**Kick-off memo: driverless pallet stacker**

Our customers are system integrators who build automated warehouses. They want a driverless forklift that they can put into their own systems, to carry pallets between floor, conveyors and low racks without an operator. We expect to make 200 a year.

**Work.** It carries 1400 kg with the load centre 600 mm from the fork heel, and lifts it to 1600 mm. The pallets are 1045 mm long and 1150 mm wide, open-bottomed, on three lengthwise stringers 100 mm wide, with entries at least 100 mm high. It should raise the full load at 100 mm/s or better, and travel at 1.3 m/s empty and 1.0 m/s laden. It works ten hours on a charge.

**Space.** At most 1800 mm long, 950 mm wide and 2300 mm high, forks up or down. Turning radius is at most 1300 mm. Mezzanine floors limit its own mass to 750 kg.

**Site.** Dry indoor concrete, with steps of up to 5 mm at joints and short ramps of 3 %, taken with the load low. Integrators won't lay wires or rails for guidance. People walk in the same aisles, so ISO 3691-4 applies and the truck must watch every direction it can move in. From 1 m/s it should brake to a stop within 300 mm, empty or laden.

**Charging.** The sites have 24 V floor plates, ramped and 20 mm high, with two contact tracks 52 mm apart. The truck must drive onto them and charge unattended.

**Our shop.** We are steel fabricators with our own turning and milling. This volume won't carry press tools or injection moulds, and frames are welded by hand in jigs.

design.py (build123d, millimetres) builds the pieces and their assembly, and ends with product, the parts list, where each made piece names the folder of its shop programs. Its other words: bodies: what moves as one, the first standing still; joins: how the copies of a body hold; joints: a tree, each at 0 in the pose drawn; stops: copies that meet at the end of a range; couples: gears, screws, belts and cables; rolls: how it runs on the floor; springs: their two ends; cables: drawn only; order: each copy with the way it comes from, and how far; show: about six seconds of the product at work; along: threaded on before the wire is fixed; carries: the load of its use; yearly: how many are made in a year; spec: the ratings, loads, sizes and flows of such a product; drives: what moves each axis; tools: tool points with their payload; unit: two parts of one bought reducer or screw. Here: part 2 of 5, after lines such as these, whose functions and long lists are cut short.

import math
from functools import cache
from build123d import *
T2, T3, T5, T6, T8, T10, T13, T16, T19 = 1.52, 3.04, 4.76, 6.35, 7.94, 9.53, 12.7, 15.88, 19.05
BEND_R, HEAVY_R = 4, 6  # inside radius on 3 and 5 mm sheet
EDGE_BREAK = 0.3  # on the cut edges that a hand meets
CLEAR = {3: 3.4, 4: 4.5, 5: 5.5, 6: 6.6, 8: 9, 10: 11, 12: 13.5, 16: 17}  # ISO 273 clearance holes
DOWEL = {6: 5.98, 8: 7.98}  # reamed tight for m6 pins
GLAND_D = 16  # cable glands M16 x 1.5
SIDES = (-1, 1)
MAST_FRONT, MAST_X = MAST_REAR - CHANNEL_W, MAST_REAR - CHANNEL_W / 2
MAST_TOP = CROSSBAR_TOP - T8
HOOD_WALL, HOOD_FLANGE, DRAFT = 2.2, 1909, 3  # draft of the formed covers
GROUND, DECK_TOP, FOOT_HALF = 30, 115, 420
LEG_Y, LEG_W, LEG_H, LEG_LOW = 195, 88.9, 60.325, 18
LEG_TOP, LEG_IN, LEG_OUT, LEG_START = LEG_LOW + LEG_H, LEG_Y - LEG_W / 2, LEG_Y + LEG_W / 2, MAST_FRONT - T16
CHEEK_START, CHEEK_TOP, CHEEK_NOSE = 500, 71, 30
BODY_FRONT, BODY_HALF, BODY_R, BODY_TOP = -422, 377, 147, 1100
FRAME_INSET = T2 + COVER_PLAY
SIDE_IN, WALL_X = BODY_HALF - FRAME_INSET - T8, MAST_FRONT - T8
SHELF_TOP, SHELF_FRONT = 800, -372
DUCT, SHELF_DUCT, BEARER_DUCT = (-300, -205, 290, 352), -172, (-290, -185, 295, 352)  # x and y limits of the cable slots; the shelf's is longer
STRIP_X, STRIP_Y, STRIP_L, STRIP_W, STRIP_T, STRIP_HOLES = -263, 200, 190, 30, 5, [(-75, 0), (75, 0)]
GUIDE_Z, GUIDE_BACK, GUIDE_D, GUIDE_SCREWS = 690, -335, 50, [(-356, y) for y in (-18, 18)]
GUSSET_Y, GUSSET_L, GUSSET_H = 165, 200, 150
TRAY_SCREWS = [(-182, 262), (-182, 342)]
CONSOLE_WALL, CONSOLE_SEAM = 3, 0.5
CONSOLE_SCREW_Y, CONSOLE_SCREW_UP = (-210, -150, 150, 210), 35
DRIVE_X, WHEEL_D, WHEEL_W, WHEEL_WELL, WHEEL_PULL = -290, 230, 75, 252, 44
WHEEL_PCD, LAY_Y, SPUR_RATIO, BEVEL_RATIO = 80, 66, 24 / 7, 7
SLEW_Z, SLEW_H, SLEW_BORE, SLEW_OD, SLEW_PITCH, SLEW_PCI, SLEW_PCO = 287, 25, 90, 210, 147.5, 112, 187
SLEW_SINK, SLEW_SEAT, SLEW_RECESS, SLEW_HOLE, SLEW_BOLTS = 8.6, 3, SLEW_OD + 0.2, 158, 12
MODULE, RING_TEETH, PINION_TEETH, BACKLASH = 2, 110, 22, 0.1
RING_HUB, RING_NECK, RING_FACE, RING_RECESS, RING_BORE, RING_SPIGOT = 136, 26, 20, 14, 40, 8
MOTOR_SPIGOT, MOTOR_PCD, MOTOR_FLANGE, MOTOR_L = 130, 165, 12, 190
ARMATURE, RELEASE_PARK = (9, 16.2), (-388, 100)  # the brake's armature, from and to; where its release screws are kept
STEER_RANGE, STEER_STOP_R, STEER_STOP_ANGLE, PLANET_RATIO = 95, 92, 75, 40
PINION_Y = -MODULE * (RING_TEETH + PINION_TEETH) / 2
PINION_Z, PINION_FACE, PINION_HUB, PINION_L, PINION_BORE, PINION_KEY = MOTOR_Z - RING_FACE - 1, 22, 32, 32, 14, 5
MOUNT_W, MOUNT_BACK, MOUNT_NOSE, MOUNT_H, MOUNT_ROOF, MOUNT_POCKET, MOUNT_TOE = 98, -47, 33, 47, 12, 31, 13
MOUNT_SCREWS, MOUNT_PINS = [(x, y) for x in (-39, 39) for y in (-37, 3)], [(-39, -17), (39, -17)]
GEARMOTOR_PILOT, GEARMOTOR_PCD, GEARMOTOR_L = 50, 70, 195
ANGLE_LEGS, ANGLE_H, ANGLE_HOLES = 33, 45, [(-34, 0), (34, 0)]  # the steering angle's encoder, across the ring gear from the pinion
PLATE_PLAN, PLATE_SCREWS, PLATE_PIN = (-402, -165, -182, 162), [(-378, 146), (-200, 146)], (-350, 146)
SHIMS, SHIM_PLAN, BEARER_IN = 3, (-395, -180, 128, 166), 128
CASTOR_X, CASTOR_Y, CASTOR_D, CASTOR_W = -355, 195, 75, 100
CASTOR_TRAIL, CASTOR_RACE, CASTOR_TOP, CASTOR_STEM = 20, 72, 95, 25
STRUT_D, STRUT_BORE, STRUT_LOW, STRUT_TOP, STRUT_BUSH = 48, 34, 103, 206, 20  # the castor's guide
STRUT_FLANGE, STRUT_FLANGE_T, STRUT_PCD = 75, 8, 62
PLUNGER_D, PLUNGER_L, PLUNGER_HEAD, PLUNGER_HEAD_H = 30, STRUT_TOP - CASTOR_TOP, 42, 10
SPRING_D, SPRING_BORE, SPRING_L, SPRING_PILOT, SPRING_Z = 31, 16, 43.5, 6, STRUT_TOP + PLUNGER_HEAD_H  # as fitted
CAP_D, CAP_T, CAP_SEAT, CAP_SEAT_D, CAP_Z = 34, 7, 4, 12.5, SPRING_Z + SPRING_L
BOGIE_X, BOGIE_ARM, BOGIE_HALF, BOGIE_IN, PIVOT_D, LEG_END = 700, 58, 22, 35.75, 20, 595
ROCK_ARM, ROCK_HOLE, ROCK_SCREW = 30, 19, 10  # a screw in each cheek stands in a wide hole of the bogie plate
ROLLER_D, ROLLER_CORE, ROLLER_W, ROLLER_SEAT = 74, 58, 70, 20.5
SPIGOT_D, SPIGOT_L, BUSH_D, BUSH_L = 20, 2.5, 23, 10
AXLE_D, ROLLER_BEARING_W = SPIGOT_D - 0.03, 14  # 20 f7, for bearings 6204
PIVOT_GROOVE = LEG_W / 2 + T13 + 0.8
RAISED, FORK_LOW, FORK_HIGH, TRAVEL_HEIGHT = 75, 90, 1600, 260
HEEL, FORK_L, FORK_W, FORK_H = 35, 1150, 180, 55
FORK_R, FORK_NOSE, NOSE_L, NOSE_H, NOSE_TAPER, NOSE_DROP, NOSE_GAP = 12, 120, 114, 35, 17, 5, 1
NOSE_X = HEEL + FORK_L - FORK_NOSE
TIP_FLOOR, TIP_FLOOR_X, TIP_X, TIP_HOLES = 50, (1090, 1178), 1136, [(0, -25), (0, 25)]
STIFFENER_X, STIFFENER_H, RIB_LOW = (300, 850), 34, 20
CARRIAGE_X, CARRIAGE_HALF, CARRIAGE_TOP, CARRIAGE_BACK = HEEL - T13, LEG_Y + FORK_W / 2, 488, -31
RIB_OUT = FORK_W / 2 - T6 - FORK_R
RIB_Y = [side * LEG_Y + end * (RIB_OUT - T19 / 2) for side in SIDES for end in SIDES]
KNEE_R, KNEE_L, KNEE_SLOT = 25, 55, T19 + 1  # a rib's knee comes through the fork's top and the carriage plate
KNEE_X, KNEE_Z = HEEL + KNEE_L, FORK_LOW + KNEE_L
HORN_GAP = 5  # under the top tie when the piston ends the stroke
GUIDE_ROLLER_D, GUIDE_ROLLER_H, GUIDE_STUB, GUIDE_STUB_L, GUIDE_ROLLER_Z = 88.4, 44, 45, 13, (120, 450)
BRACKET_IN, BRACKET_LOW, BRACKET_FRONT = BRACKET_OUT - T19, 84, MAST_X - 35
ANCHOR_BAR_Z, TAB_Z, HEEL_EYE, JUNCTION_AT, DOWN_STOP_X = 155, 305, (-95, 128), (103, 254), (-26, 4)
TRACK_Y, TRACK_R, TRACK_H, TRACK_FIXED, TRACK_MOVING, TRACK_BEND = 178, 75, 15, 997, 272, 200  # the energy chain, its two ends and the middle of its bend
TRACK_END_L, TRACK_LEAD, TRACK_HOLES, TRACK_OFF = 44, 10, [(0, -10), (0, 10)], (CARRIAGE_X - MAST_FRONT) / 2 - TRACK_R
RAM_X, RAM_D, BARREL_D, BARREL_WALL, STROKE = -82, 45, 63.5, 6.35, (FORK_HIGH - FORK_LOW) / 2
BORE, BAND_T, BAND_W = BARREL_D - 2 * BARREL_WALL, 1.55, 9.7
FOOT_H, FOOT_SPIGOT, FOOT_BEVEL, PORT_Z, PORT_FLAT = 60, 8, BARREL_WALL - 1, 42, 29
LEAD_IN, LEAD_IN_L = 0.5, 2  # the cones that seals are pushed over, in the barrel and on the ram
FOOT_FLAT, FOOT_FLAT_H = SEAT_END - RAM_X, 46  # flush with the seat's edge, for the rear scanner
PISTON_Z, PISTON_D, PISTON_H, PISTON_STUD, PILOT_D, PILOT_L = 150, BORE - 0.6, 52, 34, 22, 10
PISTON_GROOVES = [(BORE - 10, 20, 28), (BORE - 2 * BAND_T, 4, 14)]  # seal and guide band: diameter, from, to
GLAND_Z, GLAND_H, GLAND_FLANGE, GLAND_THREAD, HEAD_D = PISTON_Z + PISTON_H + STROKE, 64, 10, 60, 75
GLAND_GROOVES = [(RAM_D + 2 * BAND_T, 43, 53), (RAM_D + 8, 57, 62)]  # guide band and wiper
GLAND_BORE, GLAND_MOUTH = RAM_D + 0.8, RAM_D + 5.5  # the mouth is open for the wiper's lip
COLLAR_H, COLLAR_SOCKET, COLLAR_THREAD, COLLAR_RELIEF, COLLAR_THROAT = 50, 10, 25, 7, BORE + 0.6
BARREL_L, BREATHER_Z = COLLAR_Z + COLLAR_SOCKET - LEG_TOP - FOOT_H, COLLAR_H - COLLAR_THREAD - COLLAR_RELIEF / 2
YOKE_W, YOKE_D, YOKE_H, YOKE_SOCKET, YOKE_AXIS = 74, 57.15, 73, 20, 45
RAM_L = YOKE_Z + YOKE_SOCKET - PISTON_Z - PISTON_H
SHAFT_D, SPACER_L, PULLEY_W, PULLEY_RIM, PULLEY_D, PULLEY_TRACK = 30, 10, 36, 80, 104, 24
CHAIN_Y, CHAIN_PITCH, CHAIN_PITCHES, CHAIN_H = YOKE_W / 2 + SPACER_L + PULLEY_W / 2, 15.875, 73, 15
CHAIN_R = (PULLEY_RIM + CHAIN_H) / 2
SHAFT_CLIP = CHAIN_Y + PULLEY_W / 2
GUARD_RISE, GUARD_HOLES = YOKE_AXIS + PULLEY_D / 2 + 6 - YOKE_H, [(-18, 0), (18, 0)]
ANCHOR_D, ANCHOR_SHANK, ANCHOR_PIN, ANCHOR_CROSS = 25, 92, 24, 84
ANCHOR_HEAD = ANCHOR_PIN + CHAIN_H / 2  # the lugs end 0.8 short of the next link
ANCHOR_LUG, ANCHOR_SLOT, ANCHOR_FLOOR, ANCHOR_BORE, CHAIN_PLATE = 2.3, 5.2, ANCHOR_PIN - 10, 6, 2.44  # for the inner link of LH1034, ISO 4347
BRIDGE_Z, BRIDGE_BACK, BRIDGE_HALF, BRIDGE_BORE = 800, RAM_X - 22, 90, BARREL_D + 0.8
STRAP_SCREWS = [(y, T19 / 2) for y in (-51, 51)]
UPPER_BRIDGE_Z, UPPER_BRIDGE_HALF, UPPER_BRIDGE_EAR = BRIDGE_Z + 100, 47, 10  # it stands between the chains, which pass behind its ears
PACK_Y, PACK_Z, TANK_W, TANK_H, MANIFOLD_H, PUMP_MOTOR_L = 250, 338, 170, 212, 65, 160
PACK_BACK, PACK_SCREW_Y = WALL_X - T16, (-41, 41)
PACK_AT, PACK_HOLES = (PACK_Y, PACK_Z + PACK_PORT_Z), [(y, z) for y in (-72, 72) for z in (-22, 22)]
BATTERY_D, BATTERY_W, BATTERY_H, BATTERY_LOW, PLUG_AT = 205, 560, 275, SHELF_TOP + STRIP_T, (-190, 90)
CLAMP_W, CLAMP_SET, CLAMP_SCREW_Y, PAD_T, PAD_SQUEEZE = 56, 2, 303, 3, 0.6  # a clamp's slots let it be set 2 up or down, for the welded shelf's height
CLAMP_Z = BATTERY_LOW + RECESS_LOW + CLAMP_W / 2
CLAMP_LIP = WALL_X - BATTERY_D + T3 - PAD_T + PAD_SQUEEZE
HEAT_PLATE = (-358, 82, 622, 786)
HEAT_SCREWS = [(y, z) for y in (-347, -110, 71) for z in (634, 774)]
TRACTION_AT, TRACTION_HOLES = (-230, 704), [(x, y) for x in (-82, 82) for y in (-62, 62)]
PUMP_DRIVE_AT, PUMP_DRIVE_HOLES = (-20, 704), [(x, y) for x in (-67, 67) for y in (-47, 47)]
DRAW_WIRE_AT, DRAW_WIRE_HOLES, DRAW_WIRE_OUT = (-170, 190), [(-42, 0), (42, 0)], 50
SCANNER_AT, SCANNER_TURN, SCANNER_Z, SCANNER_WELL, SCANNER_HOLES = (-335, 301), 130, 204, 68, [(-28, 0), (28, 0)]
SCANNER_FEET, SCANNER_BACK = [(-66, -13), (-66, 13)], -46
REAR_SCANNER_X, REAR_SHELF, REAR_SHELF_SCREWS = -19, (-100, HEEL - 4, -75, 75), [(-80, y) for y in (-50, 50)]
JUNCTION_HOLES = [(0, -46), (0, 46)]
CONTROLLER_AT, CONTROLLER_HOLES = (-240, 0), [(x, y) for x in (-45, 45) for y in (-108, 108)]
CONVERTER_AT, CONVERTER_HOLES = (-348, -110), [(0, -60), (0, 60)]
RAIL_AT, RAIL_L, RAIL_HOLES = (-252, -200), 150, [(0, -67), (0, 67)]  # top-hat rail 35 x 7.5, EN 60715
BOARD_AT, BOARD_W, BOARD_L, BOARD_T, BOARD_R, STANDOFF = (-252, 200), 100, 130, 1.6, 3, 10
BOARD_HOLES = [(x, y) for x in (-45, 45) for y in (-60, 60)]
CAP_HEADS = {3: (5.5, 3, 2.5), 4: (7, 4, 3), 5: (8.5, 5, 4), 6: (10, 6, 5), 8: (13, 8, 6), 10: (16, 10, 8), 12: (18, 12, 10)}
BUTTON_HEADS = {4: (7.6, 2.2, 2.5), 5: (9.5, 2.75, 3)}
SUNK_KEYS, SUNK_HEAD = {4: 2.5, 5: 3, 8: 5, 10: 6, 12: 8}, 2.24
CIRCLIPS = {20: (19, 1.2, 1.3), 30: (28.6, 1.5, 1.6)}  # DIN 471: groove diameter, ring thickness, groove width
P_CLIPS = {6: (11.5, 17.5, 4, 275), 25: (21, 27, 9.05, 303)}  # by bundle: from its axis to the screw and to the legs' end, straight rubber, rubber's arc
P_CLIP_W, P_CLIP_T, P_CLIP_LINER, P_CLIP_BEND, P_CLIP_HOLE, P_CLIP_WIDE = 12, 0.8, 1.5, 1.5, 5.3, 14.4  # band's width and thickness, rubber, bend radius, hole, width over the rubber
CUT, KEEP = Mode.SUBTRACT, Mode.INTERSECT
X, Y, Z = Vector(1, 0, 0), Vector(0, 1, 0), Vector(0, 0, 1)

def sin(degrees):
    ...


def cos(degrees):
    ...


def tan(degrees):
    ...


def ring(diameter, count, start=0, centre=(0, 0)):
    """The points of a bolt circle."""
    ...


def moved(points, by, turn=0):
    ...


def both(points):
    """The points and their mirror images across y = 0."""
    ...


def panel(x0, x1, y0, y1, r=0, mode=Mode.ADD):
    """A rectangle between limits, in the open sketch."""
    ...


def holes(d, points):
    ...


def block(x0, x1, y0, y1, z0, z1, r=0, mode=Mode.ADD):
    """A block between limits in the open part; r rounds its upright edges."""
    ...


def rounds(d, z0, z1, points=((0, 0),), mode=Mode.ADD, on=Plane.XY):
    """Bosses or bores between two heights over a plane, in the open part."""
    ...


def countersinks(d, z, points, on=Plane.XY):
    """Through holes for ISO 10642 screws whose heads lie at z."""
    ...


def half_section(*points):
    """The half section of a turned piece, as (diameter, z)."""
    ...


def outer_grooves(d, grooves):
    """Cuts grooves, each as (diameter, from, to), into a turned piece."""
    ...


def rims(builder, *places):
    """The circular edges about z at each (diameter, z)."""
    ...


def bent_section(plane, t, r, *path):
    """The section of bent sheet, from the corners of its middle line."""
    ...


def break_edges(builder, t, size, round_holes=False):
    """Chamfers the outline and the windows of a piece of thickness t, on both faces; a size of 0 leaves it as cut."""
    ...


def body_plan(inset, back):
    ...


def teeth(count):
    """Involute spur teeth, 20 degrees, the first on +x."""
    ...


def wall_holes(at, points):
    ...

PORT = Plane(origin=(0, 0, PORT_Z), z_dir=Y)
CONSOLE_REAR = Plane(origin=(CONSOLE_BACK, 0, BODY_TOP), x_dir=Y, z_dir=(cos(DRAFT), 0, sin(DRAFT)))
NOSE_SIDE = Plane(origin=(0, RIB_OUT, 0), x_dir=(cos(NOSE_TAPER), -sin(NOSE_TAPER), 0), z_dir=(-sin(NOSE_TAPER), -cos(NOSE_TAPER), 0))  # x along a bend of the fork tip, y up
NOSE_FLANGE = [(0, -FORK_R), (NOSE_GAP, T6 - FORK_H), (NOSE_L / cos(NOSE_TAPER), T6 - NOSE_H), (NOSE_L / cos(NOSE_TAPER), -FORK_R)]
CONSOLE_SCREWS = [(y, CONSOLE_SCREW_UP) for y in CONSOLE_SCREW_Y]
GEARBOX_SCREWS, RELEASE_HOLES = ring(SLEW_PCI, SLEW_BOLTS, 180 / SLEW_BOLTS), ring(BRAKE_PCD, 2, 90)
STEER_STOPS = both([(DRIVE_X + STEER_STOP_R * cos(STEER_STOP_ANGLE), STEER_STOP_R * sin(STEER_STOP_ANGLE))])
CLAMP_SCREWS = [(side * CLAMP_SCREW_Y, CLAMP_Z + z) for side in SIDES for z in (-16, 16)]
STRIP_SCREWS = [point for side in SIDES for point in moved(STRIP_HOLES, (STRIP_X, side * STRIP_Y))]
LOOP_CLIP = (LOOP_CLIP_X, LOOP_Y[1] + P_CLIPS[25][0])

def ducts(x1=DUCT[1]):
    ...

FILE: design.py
def make_drive_bearer():
    """Welded to the cross wall and a side plate; the drive unit is bolted onto two of them, and the castors' springs press up against them"""
    with BuildPart() as bearer:
        with BuildSketch():
            add(body_plan(FRAME_INSET + T8, WALL_X))
            panel(BODY_FRONT, WALL_X, -BODY_HALF, BEARER_IN, mode=CUT)
            panel(*BEARER_DUCT, 10, CUT)
            holes(10, PLATE_SCREWS)
            holes(12, [(CASTOR_X, CASTOR_Y)])
            holes(DOWEL[8], [PLATE_PIN])
        extrude(amount=T16)
    return bearer.part


def make_drive_shim():
    """Three lie on each bearer. For each 3 mm that the tyre wears, one is drawn out a side, which gives the wheel its load back from the castors"""
    with BuildPart() as shim:
        with BuildSketch():
            panel(*SHIM_PLAN, 3)
            for d, points in ((CLEAR[10], PLATE_SCREWS), (CLEAR[8], [PLATE_PIN])):
                holes(d, points)
                for x, y in points:
                    panel(x - d / 2, x + d / 2, BEARER_IN, y, mode=CUT)
        extrude(amount=T3)
    return shim.part


def make_drive_plate():
    """Carries the whole drive unit. It is bolted and dowelled, so no weld warps the slewing bearing's seat"""
    axis = (DRIVE_X, 0)
    with BuildPart() as plate:
        with BuildSketch():
            panel(*PLATE_PLAN, 12)
            holes(SLEW_HOLE, [axis])
            holes(CLEAR[10], both(PLATE_SCREWS))
            holes(8.03, both([PLATE_PIN]))
            holes(8, ring(SLEW_PCO, SLEW_BOLTS, 0, axis) + moved(MOUNT_SCREWS, (DRIVE_X, PINION_Y)))
            holes(5, moved(ANGLE_HOLES, (DRIVE_X, -PINION_Y)) + both([RELEASE_PARK]))
            holes(DOWEL[8], STEER_STOPS)
            holes(DOWEL[6], moved(MOUNT_PINS, (DRIVE_X, PINION_Y)))
        extrude(amount=T19)
        rounds(SLEW_RECESS, 0, SLEW_SEAT, [axis], CUT)
    return plate.part


def make_gusset():
    """Under a drive bearer"""
    with BuildPart() as gusset:
        with BuildSketch():
            Polygon((-12, 0), (-GUSSET_L, 0), (-GUSSET_L, -15), (-15, -GUSSET_H), (0, -GUSSET_H), (0, -12), align=None)
        extrude(amount=T10)
    return gusset.part


def make_battery_shelf():
    """With a cable slot at each end of the battery"""
    with BuildPart() as shelf:
        with BuildSketch():
            add(body_plan(FRAME_INSET + T8, WALL_X))
            panel(BODY_FRONT, SHELF_FRONT, -BODY_HALF, BODY_HALF, mode=CUT)
            ducts(SHELF_DUCT)
            holes(4, GUIDE_SCREWS + STRIP_SCREWS)
            holes(5, [LOOP_CLIP])
        extrude(amount=T6)
    return shelf.part


def make_cable_guide():
    """The steered motor's leads pass loosely through it, over the steering axis, on their way to the slack loop"""
    x, z, top = GUIDE_BACK, GUIDE_Z + T3 / 2, SHELF_TOP - T6 - T3 / 2
    with BuildPart() as guide:
        extrude(bent_section(Plane.XZ, T3, BEND_R, (SHELF_FRONT + 4, top), (x, top), (x, z), (DRIVE_X + 33, z)), amount=34, both=True)
        rounds(CLEAR[4], top - T3, top + T3, GUIDE_SCREWS, CUT)
        rounds(GUIDE_D, GUIDE_Z, GUIDE_Z + T3, [(DRIVE_X, 0)], CUT)
    return guide.part


def make_tray_lug():
    """In each upper corner of the cross wall"""
    with BuildPart() as lug:
        with BuildSketch():
            panel(-198, WALL_X, 245, SIDE_IN)
            holes(6, TRAY_SCREWS)
        extrude(amount=T8)
    return lug.part


def make_cylinder_bridge():
    """Anchors the dead ends of the chains; the barrel lies in its notch"""
    with BuildPart() as bridge:
        with BuildSketch():
            panel(MAST_FRONT, BRIDGE_BACK, -BRIDGE_HALF, BRIDGE_HALF)
            holes(BRIDGE_BORE, [(RAM_X, 0)])
            holes(CLEAR[16], both([(RAM_X - CHAIN_R, CHAIN_Y)]))
        extrude(amount=T19)
        rounds(6, BRIDGE_BACK - 11, BRIDGE_BACK, STRAP_SCREWS, CUT, Plane.YZ)
    return bridge.part


def make_upper_bridge():
    """Carries the barrel's second strap, which shortens the ram's free length"""
    with BuildPart() as bridge:
        with BuildSketch():
            panel(MAST_FRONT, BRIDGE_BACK, -UPPER_BRIDGE_HALF, UPPER_BRIDGE_HALF)
            panel(BRIDGE_BACK - UPPER_BRIDGE_EAR, BRIDGE_BACK, -62, 62)
            holes(BRIDGE_BORE, [(RAM_X, 0)])
        extrude(amount=T19)
        rounds(6, BRIDGE_BACK - UPPER_BRIDGE_EAR - 1, BRIDGE_BACK, STRAP_SCREWS, CUT, Plane.YZ)
    return bridge.part


def make_cylinder_strap():
    """Steadies the barrel at each bridge"""
    foot, r, end = BRIDGE_BACK - RAM_X + T3 / 2, (BRIDGE_BORE + T3) / 2, STRAP_SCREWS[1][0] + 10
    with BuildPart() as strap:
        with BuildSketch():
            with BuildLine():
                for side in SIDES:
                    FilletPolyline((foot, side * end), (foot, side * r), (0, side * r), radius=BEND_R + T3 / 2)
                ThreePointArc((0, r), (r, 0), (0, -r))
            trace(line_width=T3)
        extrude(amount=T19)
        rounds(CLEAR[6], foot - T3, foot + T3, STRAP_SCREWS, CUT, Plane.YZ)
    return strap.part


# ================================================================ carriage and forks
def make_fork(edge_break=EDGE_BREAK):
    """Inverted U that drops over a leg. At the heel only a tongue of its top runs on, between the ribs' knees"""
    y, z, low = FORK_W / 2 - T6 / 2, FORK_LOW - T6 / 2, FORK_LOW - FORK_H
    with BuildPart() as fork:
        extrude(bent_section(Plane.YZ.offset(CARRIAGE_X), T6, FORK_R, (-y, low), (-y, z), (y, z), (y, low)), amount=NOSE_X - CARRIAGE_X)
        for side in SIDES:
            block(CARRIAGE_X, KNEE_X, side * (RIB_OUT - T19), side * FORK_W, 0, KNEE_Z, mode=CUT)
        break_edges(fork, T6, edge_break)
    return fork.part


def make_fork_rib(edge_break=EDGE_BREAK):
    """Two under each fork take its moment round the heel in one piece, by a round knee that no weld crosses. The slopes at the knee's ends are the grooves of its butt welds"""
    low, top = FORK_LOW - FORK_H, FORK_LOW - T6
    with BuildPart() as rib:
        with BuildSketch():
            Polygon((CARRIAGE_BACK, RIB_LOW), (KNEE_X, RIB_LOW), (STIFFENER_X[0], low), (360, low), (CHEEK_START - 10, top - 22), (CHEEK_START - 10, top),
                    (KNEE_X, top), (KNEE_X - T6, FORK_LOW), (HEEL, FORK_LOW), (HEEL, KNEE_Z - T13), (CARRIAGE_X, KNEE_Z), (CARRIAGE_X, CARRIAGE_TOP - T13),
                    (CARRIAGE_X - 25, CARRIAGE_TOP - T13), (CARRIAGE_BACK, 220), align=None)
            fillet(vertices().group_by(Axis.X)[0].sort_by(Axis.Y)[0], 25)
            fillet(vertices().sort_by_distance((HEEL, FORK_LOW))[0], KNEE_R)
        extrude(amount=T19)
        break_edges(rib, T19, edge_break)
    return rib.part


def make_fork_stiffener(edge_break=EDGE_BREAK):
    """Doubles a fork's side wall where the leg's cheeks leave no room for the ribs"""
    (start, end), low = STIFFENER_X, FORK_LOW - FORK_H
    with BuildPart() as strip:
        with BuildSketch():
            Polygon((start, low), (end, low), (end, low + 10), (end - 120, low + STIFFENER_H), (start + 40, low + STIFFENER_H), (start, low + 10), align=None)
        extrude(amount=T10)
        break_edges(strip, T10, edge_break)
    return strip.part


def make_fork_tip():
    """The fork's nose, butt-welded on. It narrows by 35 a side and thins by 10 above and below, so it steers into a pallet; z = 0 lies under its top"""
    length = NOSE_L / cos(NOSE_TAPER)
    with BuildPart() as tip:
        with BuildSketch():
            Polygon((0, 0), (NOSE_L, 0), (NOSE_L, RIB_OUT - NOSE_L * tan(NOSE_TAPER)), (0, RIB_OUT), align=None)
        extrude(amount=T6)
        with BuildSketch(Plane(origin=NOSE_SIDE.origin - Z * FORK_R, x_dir=-NOSE_SIDE.z_dir, z_dir=NOSE_SIDE.x_dir)):
            Circle(FORK_R + T6)
            Circle(FORK_R, mode=CUT)
            panel(0, FORK_H, 0, FORK_H, mode=KEEP)
        extrude(amount=length)
        with BuildSketch(NOSE_SIDE.offset(-FORK_R)):
            Polygon(*NOSE_FLANGE, align=None)
        extrude(amount=-T6)
        mirror(about=Plane.XZ)
    return tip.part


def make_tip_floor():
    """Closes a fork's nose from below and carries its scanner; it is drawn upside down"""
    def half(x):
        run = (x - NOSE_X) * cos(NOSE_DROP) + (FORK_LOW - T6 - TIP_FLOOR + T5) * sin(NOSE_DROP)
        return RIB_OUT + FORK_R / cos(NOSE_TAPER) - run * tan(NOSE_TAPER)

    with BuildPart() as floor:
        with BuildSketch():
            Polygon(*[(x, -half(x)) for x in TIP_FLOOR_X], *[(x, half(x)) for x in TIP_FLOOR_X[::-1]], align=None)
        extrude(amount=T5)
        countersinks(4, T5, moved(TIP_HOLES, (TIP_X, 0)))
    return floor.part


def make_carriage_plate(edge_break=EDGE_BREAK):
    """The heel of the forks, arched over the rear scanner and slotted for the ribs' knees"""
    with BuildPart() as plate:
        with BuildSketch():
            panel(-CARRIAGE_HALF, CARRIAGE_HALF, FORK_LOW, CARRIAGE_TOP)
            fillet(vertices().group_by(Axis.Y)[-1], 15)
            panel(-62, 62, 0, ANCHOR_BAR_Z - 3, 10, CUT)
            panel(-70, 70, 225, 420, 30, CUT)
            for y in RIB_Y:
                panel(y - KNEE_SLOT / 2, y + KNEE_SLOT / 2, 0, KNEE_Z, mode=CUT)
            holes(12, [HEEL_EYE])
            holes(5, wall_holes(JUNCTION_AT, JUNCTION_HOLES) + wall_holes((TRACK_Y, TRACK_MOVING), TRACK_HOLES))
        extrude(amount=T13)
        break_edges(plate, T13, edge_break)
    return plate.part


def make_roller_bracket(edge_break=EDGE_BREAK):
    """Reaches into the mast, with two guide rollers welded in; its foot lands on a leg, its horn meets the top tie only if the carriage is pushed up past the ram's stroke"""
    with BuildPart() as bracket:
        with BuildSketch():
            panel(BRACKET_FRONT, CARRIAGE_X, BRACKET_LOW, CARRIAGE_TOP)
            fillet(vertices().group_by(Axis.X)[0], 20)
            panel(MAST_X - 12, MAST_X + 28, CARRIAGE_TOP - 10, MAST_TOP - HORN_GAP - (FORK_HIGH - FORK_LOW), 5)
            panel(*DOWN_STOP_X, LEG_TOP, BRACKET_LOW)
            panel(CARRIAGE_X - 8, CARRIAGE_X, BRACKET_LOW, FORK_LOW + 2, mode=CUT)
            holes(GUIDE_STUB, [(MAST_X, z) for z in GUIDE_ROLLER_Z])
        extrude(amount=T19)
        break_edges(bracket, T19, edge_break)
    return bracket.part


def make_anchor_bar():
    """The chains lift the carriage by it; it is hollowed to pass the cylinder"""
    half = LEG_Y - RIB_OUT
    with BuildPart() as bar:
        with BuildSketch():
            panel(-60, CARRIAGE_X, -half, half)
            chamfer(vertices().group_by(Axis.X)[0], 25)
            chamfer(vertices().group_by(Axis.X)[-1], 20)  # the welds and the tip scanners' leads pass here
            holes(96, [(RAM_X, 0)])
            holes(CLEAR[16], both([(RAM_X + CHAIN_R, CHAIN_Y)]))
        extrude(amount=T19)
    return bar.part


def make_top_bar(edge_break=EDGE_BREAK):
    """Stiffens the carriage between the roller brackets"""
    with BuildPart() as bar:
        with BuildSketch():
            panel(-22, CARRIAGE_X, -BRACKET_IN, BRACKET_IN)
        extrude(amount=T13)
        break_edges(bar, T13, edge_break)
    return bar.part


def make_wire_tab():
    """Pulls the height encoder's wire"""
    with BuildPart() as tab:
        with BuildSketch():
            panel(-15, 15, -BRACKET_IN - DRAW_WIRE_AT[0], 14)
            fillet(vertices().group_by(Axis.Y)[-1], 10)
            holes(CLEAR[6], [(0, 0)])
        extrude(amount=T6)
    return tab.part


# ================================================================ load wheels and castor struts
def make_bogie_plate():
    """Rocks on its bush, 25 clear of the leg's end, until the rollers differ by 17. The axles stand in pockets inside; the screws' heads have a whole countersink outside."""
    axles = [(-BOGIE_ARM, 0), (BOGIE_ARM, 0)]
    with BuildPart() as plate:
        with BuildSketch():
            RectangleRounded(2 * (BOGIE_ARM + BOGIE_HALF), 2 * BOGIE_HALF, 18)
            holes(BUSH_D, [(0, 0)])
            holes(ROCK_HOLE, [(-ROCK_ARM, 0)])
        extrude(amount=T8)
        rounds(SPIGOT_D, 0, SPIGOT_L, axles, CUT)
        countersinks(8, T8, axles)
    return plate.part


def make_roller_axle():
    """Sliding seats for two 6204 bearings, whose outer rings turn. Its spigots carry the wheel's load in the bogie plates' pockets, whose floors the screws clamp to its ends."""
    end = BOGIE_IN + SPIGOT_L
    with BuildPart() as axle:
        rounds(25, -ROLLER_SEAT, ROLLER_SEAT)
        rounds(AXLE_D, -end, end)
        chamfer(rims(axle, (AXLE_D, -end), (AXLE_D, end)), 0.4)
        for side in SIDES:
            rounds(8, side * end, side * (end - 19), mode=CUT)
    return axle.part


def make_pivot_pin():
    d, end = PIVOT_D - 0.03, PIVOT_GROOVE + 4.5
    groove, _, width = CIRCLIPS[PIVOT_D]
    with BuildPart() as pin:
        rounds(d, -end, end)
        chamfer(rims(pin, (d, -end), (d, end)), 1)
        outer_grooves(d, [(groove, z, z + width) for z in (PIVOT_GROOVE, -PIVOT_GROOVE - width)])
    return pin.part


def make_castor_guide():
    """Screwed to the deck. Its two bushes, in 34 H7, stand 83 apart, so the castor's trail costs 7 % of its load in friction and a 5 mm step 30 %."""
    with BuildPart() as guide:
        rounds(STRUT_D, STRUT_LOW, STRUT_TOP)
        rounds(STRUT_FLANGE, DECK_TOP, DECK_TOP + STRUT_FLANGE_T)
        rounds(STRUT_BORE, STRUT_LOW, STRUT_TOP, mode=CUT)
        chamfer(rims(guide, *[(d, z) for d in (STRUT_D, STRUT_BORE) for z in (STRUT_LOW, STRUT_TOP)]), 0.8)
        rounds(CLEAR[6], DECK_TOP, DECK_TOP + STRUT_FLANGE_T, ring(STRUT_PCD, 4), CUT)
    return guide.part


def make_castor_plunger():
    """30 f7 once it is chromed. The castor's stem screws into its foot; its head carries the spring and lands on the guide."""
    d, head, pilot = PLUNGER_D - 0.07, PLUNGER_L + PLUNGER_HEAD_H, SPRING_BORE - 0.5
    with BuildPart() as plunger:
        rounds(d, 0, PLUNGER_L)
        rounds(PLUNGER_HEAD, PLUNGER_L, head)
        rounds(pilot, head, head + SPRING_PILOT)
        chamfer(rims(plunger, (d, 0), (pilot, head + SPRING_PILOT)), 1)
        outer_grooves(d, [(d - 1, PLUNGER_L - 3, PLUNGER_L)])  # the grinding wheel runs out here
        rounds(16, 0, CASTOR_STEM + 3, mode=CUT)
        rounds(5, -PLUNGER_HEAD, PLUNGER_HEAD, [(0, head - PLUNGER_HEAD_H / 2)], CUT, Plane.XZ)  # for a tommy bar
    return plunger.part


def make_spring_cap():
    """The spring's upper seat; a screw in the drive bearer presses it down and sets the preload."""
    pilot = SPRING_BORE - 0.5
    with BuildPart() as cap:
        rounds(CAP_D, 0, CAP_T)
        rounds(pilot, -SPRING_PILOT, 0)
        chamfer(rims(cap, (pilot, -SPRING_PILOT), (CAP_D, CAP_T)), 1)
        rounds(CAP_SEAT_D, CAP_SEAT, CAP_T, mode=CUT)
    return cap.part

# ================================================================ steering
def make_ring_gear():
    """Steering gear and motor seat in one; it is screwed through the slewing bearing to the gearbox."""
    spigot, top = SLEW_BORE - 0.03, RING_NECK + RING_FACE
    with BuildPart() as gear:
        rounds(RING_HUB, 0, RING_NECK)
        rounds(MODULE * (RING_TEETH + 2) + 1, RING_NECK, top)
        rounds(spigot, -RING_SPIGOT, 0)
        rounds(MOTOR_SPIGOT, top - RING_RECESS, top, mode=CUT)
        rounds(RING_BORE, -RING_SPIGOT, top, mode=CUT)
        chamfer(rims(gear, (spigot, -RING_SPIGOT), (MOTOR_SPIGOT, top)), 1)
        rounds(CLEAR[8], 0, top, GEARBOX_SCREWS, CUT)
        rounds(8, RING_NECK, top, ring(MOTOR_PCD, 4, 45), CUT)
        rounds(DOWEL[8], RING_NECK, top, [(-STEER_STOP_R, 0)], CUT)
        extrude(Pos(0, 0, -RING_SPIGOT) * teeth(RING_TEETH), amount=top + RING_SPIGOT, dir=Z, mode=KEEP)
    return gear.part


def make_pinion():
    """Keyed on the gearmotor's shaft (DIN 6885), and held there by a set screw."""
    with BuildPart() as pinion:
        extrude(teeth(PINION_TEETH), amount=PINION_FACE, dir=Z)
        rounds(PINION_HUB, PINION_FACE, PINION_L)
        rounds(PINION_BORE, 0, PINION_L, mode=CUT)
        chamfer(rims(pinion, (PINION_BORE, PINION_L), (PINION_HUB, PINION_L)), 0.5)
        block(0, PINION_BORE / 2 + 2.3, -PINION_KEY / 2, PINION_KEY / 2, 0, PINION_L, mode=CUT)
        rounds(5, 0, PINION_HUB, [(0, PINION_L - 5)], CUT, Plane.XZ)
    return pinion.part


def make_steering_mount():
    """Bridges the pinion and sets its centre distance by two dowels."""
    half, roof = MOUNT_W / 2, MOUNT_H - MOUNT_ROOF
    with BuildPart() as mount:
        block(-half, half, MOUNT_BACK, MOUNT_NOSE, 0, MOUNT_H, 6)
        block(-half, half, MOUNT_TOE, MOUNT_NOSE, 0, roof, mode=CUT)
        block(-MOUNT_POCKET, MOUNT_POCKET, -MOUNT_POCKET, MOUNT_NOSE, 0, roof, 8, CUT)
        rounds(GEARMOTOR_PILOT, roof, MOUNT_H, mode=CUT)
        chamfer(rims(mount, (GEARMOTOR_PILOT, MOUNT_H)), 0.5)
        rounds(5, roof, MOUNT_H, ring(GEARMOTOR_PCD, 4, 45), CUT)
        rounds(CLEAR[8], 0, MOUNT_H, MOUNT_SCREWS, CUT)
        rounds(6.03, 0, 12, MOUNT_PINS, CUT)
    return mount.part


# ================================================================ lift cylinder and chains
def make_cylinder_foot():
    """Its bevel is the groove for a weld through the barrel's whole wall, which the spigot backs; the port is M14 x 1.5 to ISO 9974."""
    spigot, top = BORE - 0.4, FOOT_H + FOOT_SPIGOT
    with BuildPart() as foot:
        rounds(BARREL_D, 0, FOOT_H)
        chamfer(rims(foot, (BARREL_D, FOOT_H)), FOOT_BEVEL)
        rounds(spigot, FOOT_H, top)
        chamfer(rims(foot, (BARREL_D, 0), (spigot, top)), 1)
        block(FOOT_FLAT, BARREL_D, -BARREL_D, BARREL_D, 0, FOOT_FLAT_H, mode=CUT)
        rounds(12, 0, 20, mode=CUT)
        rounds(10, PORT_Z - 6, top, mode=CUT)
        rounds(22, PORT_FLAT, BARREL_D, mode=CUT, on=PORT)
        rounds(14, PORT_FLAT - 14, PORT_FLAT, mode=CUT, on=PORT)
        rounds(8, 0, PORT_FLAT, mode=CUT, on=PORT)
    return foot.part


def make_barrel():
    """Cylinder tube, bought honed to H8: 20.3 cm2, 15 MPa with the rated load. The cone in its mouth takes the piston's seal over from the collar."""
    with BuildPart() as barrel:
        revolve(half_section((BORE, 0), (BARREL_D, 0), (BARREL_D, BARREL_L), (BORE + 2 * LEAD_IN, BARREL_L), (BORE, BARREL_L - LEAD_IN_L)), Axis.Z)
    return barrel.part


def make_cylinder_collar():
    """Welded on the barrel, with M60 x 2 for the gland. The piston's seal passes the thread untouched and is closed by the cone below it; a breather in the thread's relief vents the rod side."""
    socket, thread_end = BARREL_D + 0.4, COLLAR_H - COLLAR_THREAD
    floor = thread_end - COLLAR_RELIEF
    with BuildPart() as collar:
        revolve(half_section((socket, 0), (HEAD_D, 0), (HEAD_D, COLLAR_H), (GLAND_THREAD, COLLAR_H), (GLAND_THREAD, thread_end), (GLAND_THREAD + 1, thread_end), (GLAND_THREAD + 1, floor),
                             (COLLAR_THROAT + 3, floor), (COLLAR_THROAT, COLLAR_SOCKET + 2), (COLLAR_THROAT, COLLAR_SOCKET), (socket, COLLAR_SOCKET)), Axis.Z)
        chamfer(rims(collar, (HEAD_D, 0), (HEAD_D, COLLAR_H), (socket, 0)), 1)
        rounds(5, -HEAD_D, 0, [(0, BREATHER_Z)], CUT, Plane.YZ)
    return collar.part


def make_gland():
    """Carries the rod's guide band and wiper. The piston stops against it, with the two bands 91 apart."""
    tip, bore, neck = BORE - 0.25, GLAND_BORE, GLAND_H - GLAND_FLANGE
    with BuildPart() as gland:
        revolve(half_section((bore, 0), (tip, 0), (tip, 30), (GLAND_THREAD - 3, 30), (GLAND_THREAD, 31.5), (GLAND_THREAD, neck - 5), (GLAND_THREAD - 3, neck - 5), (GLAND_THREAD - 3, neck),
                             (HEAD_D, neck), (HEAD_D, GLAND_H), (bore, GLAND_H)), Axis.Z)
        chamfer(rims(gland, (tip, 0), (HEAD_D, GLAND_H)), 0.8)
        chamfer(rims(gland, (bore, 0)), 0.3)  # small, to leave the piston a face to stop against
        for d, z0, z1 in GLAND_GROOVES:
            rounds(d, z0, z1, mode=CUT)
        rounds(GLAND_MOUTH, GLAND_GROOVES[1][2], GLAND_H, mode=CUT)
        rounds(6, GLAND_H - GLAND_FLANGE, GLAND_H, ring(66, 2), CUT)  # for a pin spanner
    return gland.part


def make_ram():
    """Piston rod of hard-chromed bar, ground square at both ends and to 22 H7 for the piston's pilot; the gland's band and wiper go on over the cone at its top."""
    with BuildPart() as ram:
        revolve(half_section((0, 0), (RAM_D, 0), (RAM_D, RAM_L - LEAD_IN_L), (RAM_D - 2 * LEAD_IN, RAM_L), (0, RAM_L)), Axis.Z)
        revolve(half_section((0, 0), (PILOT_D + 1, 0), (PILOT_D, 0.5), (PILOT_D, PILOT_L + 2), (0, PILOT_L + 2 + PILOT_D / 2 / tan(59))), Axis.Z, mode=CUT)
        rounds(16, 0, PISTON_STUD + 3, mode=CUT)
    return ram.part


def make_piston():
    """Its pilot centres it on the rod, and its stud draws it to the rod's face, so no oil can creep through it. The guide band runs in the oil, under the seal."""
    pilot, neck, top = PILOT_D - 0.03, PISTON_H + PILOT_L, PISTON_H + PISTON_STUD
    with BuildPart() as piston:
        revolve(half_section((0, 0), (PISTON_D, 0), (PISTON_D, PISTON_H), (pilot, PISTON_H), (pilot, neck), (13, neck), (13, neck + 4), (16, neck + 4), (16, top - 1.5), (13, top), (0, top)), Axis.Z)
        chamfer(rims(piston, (PISTON_D, 0), (PISTON_D, PISTON_H), (pilot, neck)), 0.5)
        outer_grooves(PISTON_D, PISTON_GROOVES)
        rounds(6, 0, 6, ring(26, 2), CUT)  # for a pin spanner
    return piston.part


def make_yoke():
    """Sits on the ram and carries the pulley shaft; it lands on the gland when the forks are down."""
    with BuildPart() as yoke:
        block(-YOKE_D / 2, YOKE_D / 2, -YOKE_W / 2, YOKE_W / 2, 0, YOKE_H)
        rounds(RAM_D + 0.1, 0, YOKE_SOCKET, mode=CUT)
        rounds(SHAFT_D, -YOKE_W, YOKE_W, [(0, YOKE_AXIS)], CUT, Plane.XZ)
        chamfer(yoke.edges().filter_by(GeomType.CIRCLE).filter_by(lambda e: e.arc_center.Z != YOKE_SOCKET), 0.5)
        rounds(8, YOKE_AXIS, YOKE_H, mode=CUT)
        rounds(6, 0, YOKE_D, [(0, YOKE_SOCKET / 2)], CUT, Plane.YZ)
        rounds(5, YOKE_H - 9, YOKE_H, GUARD_HOLES, CUT)
    return yoke.part


def make_chain_guard():
    """Lies 6 over both pulleys' flanges, so that a slack chain cannot leave its track."""
    y, low, top = YOKE_W / 2 + T3, T3 / 2, GUARD_RISE + T3 / 2
    half = [(y, low), (y, top), (SHAFT_CLIP, top)]
    with BuildPart() as guard:
        extrude(bent_section(Plane.YZ, T3, BEND_R, *[(-y, z) for y, z in half[::-1]], *half), amount=YOKE_D / 2, both=True)
        rounds(CLEAR[5], 0, T3, GUARD_HOLES, CUT)
    return guard.part


def make_pulley_shaft():
    """30 g6, for bearings whose outer rings turn."""
    d = SHAFT_D - 0.03
    groove, _, width = CIRCLIPS[SHAFT_D]
    low, high = -SHAFT_CLIP - 6, SHAFT_CLIP + 6
    with BuildPart() as shaft:
        rounds(d, low, high)
        chamfer(rims(shaft, (d, low), (d, high)), 1)
        outer_grooves(d, [(groove, z, z + width) for z in (-SHAFT_CLIP - width, SHAFT_CLIP)])
    return shaft.part


def make_pulley_spacer():
    with BuildPart() as spacer:
        rounds(37.5, 0, SPACER_L)
        rounds(SHAFT_D + 0.2, 0, SPACER_L, mode=CUT)
    return spacer.part


def make_chain_pulley():
    """Flanged pulley for a leaf chain, on two 6206 bearings in 62 N7 seats."""
    half, track, bore = PULLEY_W / 2, PULLEY_TRACK / 2, 61.98
    with BuildPart() as pulley:
        rounds(PULLEY_D, -half, half)
        outer_grooves(PULLEY_D, [(PULLEY_RIM, -track, track)])
        rounds(56, -half, half, mode=CUT)
        for side in SIDES:
            rounds(bore, side * half, side * (half - 16), mode=CUT)
        chamfer(rims(pulley, *[(d, side * half) for d in (bore, PULLEY_D) for side in SIDES]), 0.8)
    return pulley.part


def make_chain_anchor():
    """Three lugs, so that the pin shears in four planes; the nuts on its M16 shank set the chain's length, and a split pin keeps them on."""
    with BuildPart() as anchor:
        revolve(half_section((0, -ANCHOR_SHANK), (13, -ANCHOR_SHANK), (16, 1.5 - ANCHOR_SHANK), (16, 0), (ANCHOR_D, 0), (ANCHOR_D, ANCHOR_HEAD), (0, ANCHOR_HEAD)), Axis.Z)
        chamfer(rims(anchor, (ANCHOR_D, ANCHOR_HEAD)), 1)
        for side in SIDES:
            block(-ANCHOR_D, ANCHOR_D, side * ANCHOR_LUG / 2, side * (ANCHOR_LUG / 2 + ANCHOR_SLOT), ANCHOR_FLOOR, ANCHOR_HEAD, mode=CUT)
        rounds(ANCHOR_BORE, -ANCHOR_D, ANCHOR_D, [(0, ANCHOR_PIN)], CUT, Plane.XZ)
        rounds(4, -ANCHOR_D, ANCHOR_D, [(0, -ANCHOR_CROSS)], CUT, Plane.XZ)
    return anchor.part


# ================================================================ brackets and boards
def make_pack_bracket():
    """The power pack hangs on it by its manifold; z runs toward the cross wall."""
    with BuildPart() as bracket:
        with BuildSketch():
            RectangleRounded(TANK_W, MANIFOLD_H + 5, 6)
            holes(CLEAR[8], PACK_HOLES)
        extrude(amount=T16)
        countersinks(10, T16, [(y, 0) for y in PACK_SCREW_Y])
    return bracket.part


def make_slide_strip():
    """The battery slides on two of them, at a pull of about 120 N."""
    with BuildPart() as strip:
        with BuildSketch():
            RectangleRounded(STRIP_L, STRIP_W, 5)
        extrude(amount=STRIP_T)
        countersinks(4, STRIP_T, STRIP_HOLES)
    return strip.part


def make_battery_clamp():
    """Hooks into a recess at one front edge of the battery and presses it to the wall through a pad. It goes in with 4 of room, and is screwed tight on the recess's floor, so it also holds the battery down."""
    foot, web, lip = WALL_X - T3 / 2, BATTERY_W / 2 + T3 / 2, CLAMP_LIP - T3 / 2
    with BuildPart() as clamp:
        extrude(bent_section(Plane.XY, T3, BEND_R, (foot, CLAMP_SCREW_Y + 14), (foot, web), (lip, web), (lip, BATTERY_W / 2 - 30)), amount=CLAMP_W / 2, both=True)
        with BuildSketch(Plane.YZ.offset(WALL_X)):
            with Locations(*[(y, z - CLAMP_Z) for y, z in CLAMP_SCREWS if y > 0]):
                SlotCenterToCenter(2 * CLAMP_SET, CLEAR[6], rotation=90)
        extrude(amount=-T3, mode=CUT)
    return clamp.part


def make_clamp_pad():
    """Glued to a clamp's lip, and squeezed by a fifth."""
    with BuildPart() as pad:
        with BuildSketch():
            RectangleRounded(22, CLAMP_W - 4, 2)
        extrude(amount=PAD_T)
    return pad.part


def make_heat_plate():
    """Spreads the heat of the two large drives into the cross wall."""
    with BuildPart() as plate:
        with BuildSketch():
            panel(*HEAT_PLATE, 6)
            holes(CLEAR[6], HEAT_SCREWS)
            holes(5, wall_holes(TRACTION_AT, TRACTION_HOLES) + wall_holes(PUMP_DRIVE_AT, PUMP_DRIVE_HOLES))
        extrude(amount=T10)
    return plate.part


def make_tray():
    """Carries the controllers; its leaning flange takes the console's screws."""
    lean = CONSOLE_REAR.offset(-CONSOLE_WALL - T5 / 2)
    knee, top = (lean.from_local_coords((0, up, 0)) for up in (0, CONSOLE_SCREW_UP + 15))
    z = BODY_TOP + T5 / 2
    with BuildPart() as tray:
        with BuildSketch(Plane.XY.offset(BODY_TOP)):
            add(body_plan(CONSOLE_WALL + 1.5, -168))
            ducts()
            holes(CLEAR[6], both(TRAY_SCREWS))
            for at, points in ((CONTROLLER_AT, CONTROLLER_HOLES), (CONVERTER_AT, CONVERTER_HOLES), (RAIL_AT, RAIL_HOLES)):
                holes(4, moved(points, at))
            holes(3, moved(BOARD_HOLES, BOARD_AT))
        extrude(amount=T5)
        extrude(bent_section(Plane.XZ, T5, HEAVY_R, (-170, z), (knee.X - (z - knee.Z) * tan(DRAFT), z), (top.X, top.Z)), amount=228, both=True)
        rounds(4, -T5, T5, CONSOLE_SCREWS, CUT, lean)
    return tray.part


def make_scanner_bracket():
    """Hangs a corner scanner head down, with its whole window over the deck."""
    x, top, foot = SCANNER_BACK, SCANNER_Z + T3 / 2, DECK_TOP + T3 / 2
    with BuildPart() as bracket:
        extrude(bent_section(Plane.XZ, T3, BEND_R, (38, top), (x, top), (x, foot), (x - 33, foot)), amount=24, both=True)
        rounds(CLEAR[5], SCANNER_Z, SCANNER_Z + T3, SCANNER_HOLES, CUT)
        rounds(CLEAR[6], DECK_TOP, DECK_TOP + T3, SCANNER_FEET, CUT)
    return bracket.part


def make_scanner_shelf():
    """Under the cylinder seat; its scanner looks out over the legs and under the raised forks. It stands 10 proud of the scanner, as the buffer that a floor pallet meets. It is drawn upside down."""
    with BuildPart() as shelf:
        with BuildSketch():
            panel(*REAR_SHELF, 12)
        extrude(amount=T10)
        countersinks(10, T10, REAR_SHELF_SCREWS)
        countersinks(5, T10, moved(SCANNER_HOLES, (REAR_SCANNER_X, 0)))
    return shelf.part


def make_io_board():
    """CAN node that switches the lowering valve, the contactor, the beacons and the sounder, and reads the switches."""
    with BuildPart() as board:
        with BuildSketch():
            RectangleRounded(BOARD_W, BOARD_L, BOARD_R)
            holes(3.2, BOARD_HOLES)
        extrude(amount=BOARD_T)
    return board.part


# ================================================================ standard parts
def key_socket(key, top, depth):
    with BuildSketch(Plane.XY.offset(top)) as socket:
        RegularPolygon(key / 2, 6, major_radius=False)
    extrude(socket.sketch, amount=-depth, mode=CUT)


def shank(d, length):
    lead = min(0.12 * d, 0.6)
    return [(0, -length), (d - 2 * lead, -length), (d, lead - length)]


@cache
def cap_screw(d, length):
    """ISO 4762."""
    head, high, key = CAP_HEADS[d]
    with BuildPart() as screw:
        revolve(half_section(*shank(d, length), (d, 0), (head, 0), (head, 0.9 * high), (head - 0.18 * d, high), (0, high)), Axis.Z)
        key_socket(key, high, 0.55 * high)
    return screw.part


@cache
def button_screw(d, length):
    """ISO 7380."""
    head, high, key = BUTTON_HEADS[d]
    with BuildPart() as screw:
        revolve(half_section(*shank(d, length), (d, 0), (head, 0), (head, 0.15 * high), (0.8 * head, 0.6 * high), (1.25 * key, high), (0, high)), Axis.Z)
        key_socket(key, high, 0.6 * high)
    return screw.part


@cache
def sunk_screw(d, length):
    """ISO 10642."""
    with BuildPart() as screw:
        revolve(half_section(*shank(d, length), (d, (1 - SUNK_HEAD) * d / 2), (SUNK_HEAD * d, 0), (0, 0)), Axis.Z)
        key_socket(SUNK_KEYS[d], 0, 0.4 * d)
    return screw.part


@cache
def hex_screw(d, length, flats, high):
    """ISO 4017, threaded to the head."""
    with BuildPart() as screw:
        with BuildSketch():
            RegularPolygon(flats / 2, 6, major_radius=False)
        extrude(amount=high)
        revolve(half_section((0, 0), (flats, 0), (1.16 * flats, 0.15 * high), (1.16 * flats, 0.85 * high), (flats, high), (0, high)), Axis.Z, mode=KEEP)
        revolve(half_section(*shank(d, length), (d, 0), (0, 0)), Axis.Z)
    return screw.part


@cache
def set_screw(d, length):
    """ISO 4026."""
    with BuildPart() as screw:
        revolve(half_section(*shank(d, length), (d, 0), (0, 0)), Axis.Z)
        key_socket(d / 2, 0, 0.4 * d)
    return screw.part


@cache
def nut(d, flats, high):
    with BuildPart() as part:
        with BuildSketch():
            RegularPolygon(flats / 2, 6, major_radius=False)
        extrude(amount=high)
        revolve(half_section((d, 0), (flats, 0), (1.16 * flats, 0.1 * high), (1.16 * flats, 0.9 * high), (flats, high), (d, high)), Axis.Z, mode=KEEP)
    return part.part


@cache
def dowel(d, length):
    """ISO 2338, or hardened to ISO 8734."""
    with BuildPart() as pin:
        rounds(d, 0, length)
        chamfer(pin.edges().filter_by(GeomType.CIRCLE), 0.6)
    return pin.part


@cache
def sleeve(bore, outside, length):
    """A plain ring: a bearing's ring, a band or a disc."""
    with BuildPart() as part:
        rounds(outside, 0, length)
        rounds(bore, 0, length, mode=CUT)
    return part.part


@cache
def bearing_ring(bore, outside, width, outer):
    split_d, middle = bore + 0.32 * (outside - bore), width / 2
    with BuildPart() as part:
        if outer:
            revolve(half_section((split_d + 0.2, 0), (outside, 0), (outside, width), (split_d + 0.2, width), (split_d + 0.2, middle + 2.05), (split_d + 4.2, middle), (split_d + 0.2, middle - 2.05)), Axis.Z)
            chamfer(rims(part, (outside, 0), (outside, width)), 0.3)
        else:
            revolve(half_section((bore, 0), (split_d, 0), (split_d, middle - 2.05), (split_d + 4.1, middle), (split_d, middle + 2.05), (split_d, width), (bore, width)), Axis.Z)
            chamfer(rims(part, (bore, 0), (bore, width)), 0.5)
    return part.part


@cache
def circlip(d):
    groove, thick, _ = CIRCLIPS[d]
    wide = 0.6 + 0.1 * d
    with BuildPart() as clip:
        with BuildSketch():
            with Locations((0, 0.2 * wide)):
                Circle(groove / 2 + 0.8 * wide)
            panel(-5.8, 5.8, -groove / 2 - 1.5 * wide, 0, 1)
            holes(groove, [(0, 0)])
            panel(-1.8, 1.8, -d, 0, mode=CUT)
            holes(2, [(x, -groove / 2 - 0.6 * wide) for x in (-3.8, 3.8)])
        extrude(amount=thick)
    return clip.part


@cache
def parallel_key(width, length):
    """DIN 6885 A."""
    with BuildPart() as key:
        with BuildSketch(Plane.YZ):
            SlotOverall(length, width - 0.02, rotation=90)
        extrude(amount=width)
    return key.part


def keyseat(d, width, depth, z, length):
    with BuildSketch(Plane.YZ.offset(d / 2 - depth)) as slot:
        with Locations((0, z)):
            SlotOverall(length, width, rotation=90)
    extrude(slot.sketch, amount=width, mode=CUT)


@cache
def grommet(hole, panel_t):
    with BuildPart() as part:
        rounds(hole + 4, -2, panel_t + 2)
        fillet(part.edges().filter_by(GeomType.CIRCLE), 1.2)
        outer_grooves(hole + 4, [(hole, 0, panel_t)])
        rounds(hole - 6, -2, panel_t + 2, mode=CUT)
    return part.part


def make_standoff():
    with BuildPart() as part:
        with BuildSketch():
            RegularPolygon(2.75, 6, major_radius=False)
        extrude(amount=STANDOFF)
        rounds(3, -6, 0)
        rounds(3, STANDOFF - 7, STANDOFF, mode=CUT)
    return part.part


def make_piston_seal():
    """Polyurethane U-cup, its lips toward the oil and drawn free."""
    inside = PISTON_GROOVES[0][0]
    middle = (inside + BORE) / 2
    with BuildPart() as seal:
        revolve(half_section((inside, 7), (inside - 0.8, 1.2), (inside + 0.6, 0), (middle - 2, 0), (middle, 3), (middle + 2, 0), (BORE - 0.6, 0), (BORE + 0.8, 1.2), (BORE - 0.4, 7)), Axis.Z)
    return seal.part


def make_wiper():
    """Its body lies in the groove; its lip, drawn free, stands up in the gland's mouth and ends just under the yoke."""
    outside = GLAND_GROOVES[1][0]
    with BuildPart() as wiper:
        revolve(half_section((RAM_D + 2, 0), (outside, 0), (outside, 4.8), (RAM_D + 5, 4.8), (RAM_D, 6.6), (RAM_D - 1, 6.2), (RAM_D + 2, 3)), Axis.Z)
    return wiper.part


def make_breather():
    with BuildPart() as plug:
        with BuildSketch():
            RegularPolygon(4, 6, major_radius=False)
        extrude(amount=4)
        rounds(5, -4.5, 0)
        rounds(2, -4.5, 4, mode=CUT)
    return plug.part


def make_chain_end():
    inside, outside = CHAIN_PLATE / 2 + 0.05, 2.5 * CHAIN_PLATE + 0.1
    pairs = [(side * inside, side * (outside - 0.05)) for side in SIDES]
    singles = [(-CHAIN_PLATE / 2, CHAIN_PLATE / 2), *[(side * outside, side * (outside + CHAIN_PLATE)) for side in SIDES]]
    with BuildPart() as chain:
        for link, plates in enumerate((pairs, singles, pairs)):
            for y0, y1 in plates:
                with BuildSketch(Plane.XZ.offset(y0)):
                    with Locations((0, (link + 0.5) * CHAIN_PITCH)):
                        SlotCenterToCenter(CHAIN_PITCH, CHAIN_H, rotation=90)
                extrude(amount=y1 - y0)
        rounds(5.96, -10, 10, [(0, CHAIN_PITCH), (0, 2 * CHAIN_PITCH)], on=Plane.XZ)
        rounds(ANCHOR_BORE, -10, 10, mode=CUT, on=Plane.XZ)
    return chain.part


CLIP_GROOVE = ANCHOR_D / 2 + 0.5


def make_chain_pin():
    with BuildPart() as pin:
        rounds(5.96, -ANCHOR_D / 2, CLIP_GROOVE + 2.5)
        chamfer(rims(pin, (5.96, CLIP_GROOVE + 2.5)), 0.5)
        rounds(9, -ANCHOR_D / 2 - 2, -ANCHOR_D / 2)
        outer_grooves(5.96, [(5, CLIP_GROOVE, CLIP_GROOVE + 0.75)])
    return pin.part


def make_e_clip():
    """DIN 6799, for a groove of 5."""
    with BuildPart() as clip:
        with BuildSketch():
            Circle(5.5)
            holes(5, [(0, 0)])
            panel(-6, 0, -2.05, 2.05, mode=CUT)
        extrude(amount=0.7)
    return clip.part


def make_split_pin():
    """ISO 1234, 4 x 25, through a 16 mm shank; the eye's foot lies on z = 0, and the legs are bent apart."""
    d, eye_w, eye_h, through, opened, gap = 3.6, 7.1, 8, 16, 60, 0.036
    r, h = (eye_w - d) / 2 + gap, eye_h - eye_w / 2
    r_foot = (h * h + gap * gap - r * r) / (2 * (r - gap))
    x, z = (r_foot + gap) * r / (r_foot + r), r_foot * h / (r_foot + r)
    with BuildPart() as pin:
        for side, length in ((1, 29), (-1, 25)):
            with BuildSketch() as section:
                Circle(d / 2)
                panel(side * gap, -side * d, -d, d, mode=CUT)
            x_bent, z_bent, tail = side * (gap + d - d * cos(opened)), -through - d * sin(opened), length - through - d * math.radians(opened)
            with BuildLine(Plane.XZ) as leg:
                Line((side * gap, 0), (side * gap, -through))
                TangentArc((side * gap, -through), (x_bent, z_bent), tangent=(0, -1))
                Line((x_bent, z_bent), (x_bent + side * tail * sin(opened), z_bent - tail * cos(opened)))
            sweep(section.sketch, path=leg.line)
        with BuildLine(Plane.XZ) as eye:
            foot = TangentArc((-gap, 0), (-x, z), tangent=(0, 1))
            crown = TangentArc((-x, z), (x, z), tangent=foot % 1)
            TangentArc((x, z), (gap, 0), tangent=crown % 1)
        sweep(section.sketch, path=eye.line)
    return pin.part


def make_cable_gland():
    with BuildPart() as gland:
        with BuildSketch():
            RegularPolygon(9.5, 6, major_radius=False)
        extrude(amount=3.5)
        rounds(GLAND_D, -8, 0)
        revolve(half_section((0, 3.5), (15.2, 3.5), (15.2, 5.5), (21.2, 5.5), (21.2, 19), (15.2, 25), (0, 25)), Axis.Z)
        rounds(10, -8, 25, mode=CUT)
    return gland.part


def p_clip_band(d):
    screw, end, _, _ = P_CLIPS[d]
    r, b = d / 2 + P_CLIP_LINER + P_CLIP_T / 2, P_CLIP_BEND + P_CLIP_T / 2  # to the middle of the band: the loop, the upper leg's bend
    zl, zu = r + P_CLIP_T / 2, 1.5 * P_CLIP_T + 0.2
    fall = math.asin((zl - zu - b) / (r + b))
    xb = (r + b) * math.cos(fall)
    deg = math.degrees(fall)
    with BuildPart() as band:
        with BuildLine(Plane.XZ) as path:
            Line((end, P_CLIP_T / 2), (0, P_CLIP_T / 2))
            CenterArc((0, zl), r, -90, -270 - deg)
            CenterArc((xb, zu + b), b, 180 - deg, 90 + deg)
            Line((xb, zu), (end, zu))
        with BuildSketch(Plane(origin=(end, 0, P_CLIP_T / 2), x_dir=(0, 1, 0), z_dir=(-1, 0, 0))):
            Rectangle(P_CLIP_W, P_CLIP_T)
        sweep(path=path.line)
        with Locations((screw, 0)):
            Cylinder(P_CLIP_HOLE / 2, 10, mode=Mode.SUBTRACT)
        fillet(band.edges().filter_by(Axis.Z).group_by(Axis.X)[-1], 0.4 * P_CLIP_W)  # the legs' rounded ends
    return band.part


def p_clip_liner(d):
    _, _, run, arc = P_CLIPS[d]
    r = d / 2 + P_CLIP_LINER  # the band's inside
    zl = r + P_CLIP_T
    with BuildPart() as liner:
        with BuildSketch(Plane.YZ) as channel:  # a channel that grips the band's edges
            with Locations((0, (P_CLIP_T + P_CLIP_LINER - 0.8) / 2)):
                Rectangle(P_CLIP_WIDE, P_CLIP_T + P_CLIP_LINER + 0.8)
            with Locations((0, P_CLIP_T / 2)):
                Rectangle(P_CLIP_W + 0.1, P_CLIP_T + 0.1, mode=Mode.SUBTRACT)
            with Locations((0, -0.5)):
                Rectangle(P_CLIP_W - 4, 1.2, mode=Mode.SUBTRACT)
        extrude(amount=run)
        revolve(channel.sketch, axis=Axis((0, 0, zl), (0, 1, 0)), revolution_arc=arc)
        split(bisect_by=Plane.XY)  # the screw presses the lips flat on the face below
    return liner.part


# ================================================================ wheels and rollers, as sold
def tyre(bore, outside, width, edge):
    with BuildPart() as part:
        rounds(outside, -width / 2, width / 2)
        fillet(part.edges().filter_by(GeomType.CIRCLE), edge)
        rounds(bore, -width / 2, width / 2, mode=CUT)
    return part.part


def make_drive_wheel_centre():
    half = WHEEL_W / 2
    with BuildPart() as centre:
        revolve(half_section((45, -5), (160, -5), (170, -half), (184, -half), (184, half), (170, half), (160, 5), (45, 5)), Axis.Z)
        rounds(CLEAR[10], -5, 5, ring(WHEEL_PCD, 5), CUT)
    return centre.part


def make_roller_core():
    half = ROLLER_W / 2
    with BuildPart() as core:
        rounds(ROLLER_CORE, -half, half)
        rounds(41, -half, half, mode=CUT)
        for side in SIDES:
            rounds(46.98, side * ROLLER_SEAT, side * half, mode=CUT)
    return core.part


def make_castor_spring():
    """51 long when free. It bears 1.0 kN and then gives, to 2.0 kN at the stop: the empty truck stays level in turns, and 2.9 kN stay on the drive wheel."""
    return sleeve(SPRING_BORE, SPRING_D, SPRING_L)


def make_castor_plate():
    """The castor's upper race, with its stem and two flats for a spanner."""
    top = CASTOR_TOP
    with BuildPart() as plate:
        rounds(CASTOR_RACE, top - 10, top)
        block(-CASTOR_RACE, CASTOR_RACE, -32.5, 32.5, top - 10, top, mode=KEEP)
        revolve(half_section((0, top - 10), (0, top - 5), (44, top - 5), (44, top - 7), (36, top - 7), (36, top - 10)), Axis.Z, mode=CUT)
        rounds(16, top, top + CASTOR_STEM)
        chamfer(rims(plate, (16, top + CASTOR_STEM)), 1)
    return plate.part


def make_castor_fork():
    top = CASTOR_TOP
    with BuildPart() as fork:
        revolve(half_section((0, top - 18), (CASTOR_RACE, top - 18), (CASTOR_RACE, top - 10.1), (35.9, top - 10.1), (35.9, top - 6.95), (43.9, top - 6.95), (43.9, top - 5.05), (0, top - 5.05)), Axis.Z)
        with BuildSketch(Plane.XZ):
            Polygon((-28, top - 18), (CASTOR_TRAIL - 16, 22), (CASTOR_TRAIL + 16, 22), (32, top - 18), align=None)
        extrude(amount=7, both=True)
        axle = [(CASTOR_TRAIL, CASTOR_D / 2)]
        rounds(15, -CASTOR_W / 2, CASTOR_W / 2, axle, on=Plane.XZ)
        for side in SIDES:
            rounds(24, side * (CASTOR_W / 2 - 3), side * CASTOR_W / 2, axle, on=Plane.XZ)
    return fork.part


def make_castor_wheel():
    with BuildPart() as wheel:
        rounds(CASTOR_D, 7.1, CASTOR_W / 2)
        fillet(wheel.edges().filter_by(GeomType.CIRCLE), 4)
        rounds(15.1, 0, CASTOR_W / 2, mode=CUT)
        rounds(40, CASTOR_W / 2 - 3.1, CASTOR_W / 2, mode=CUT)
    return wheel.part
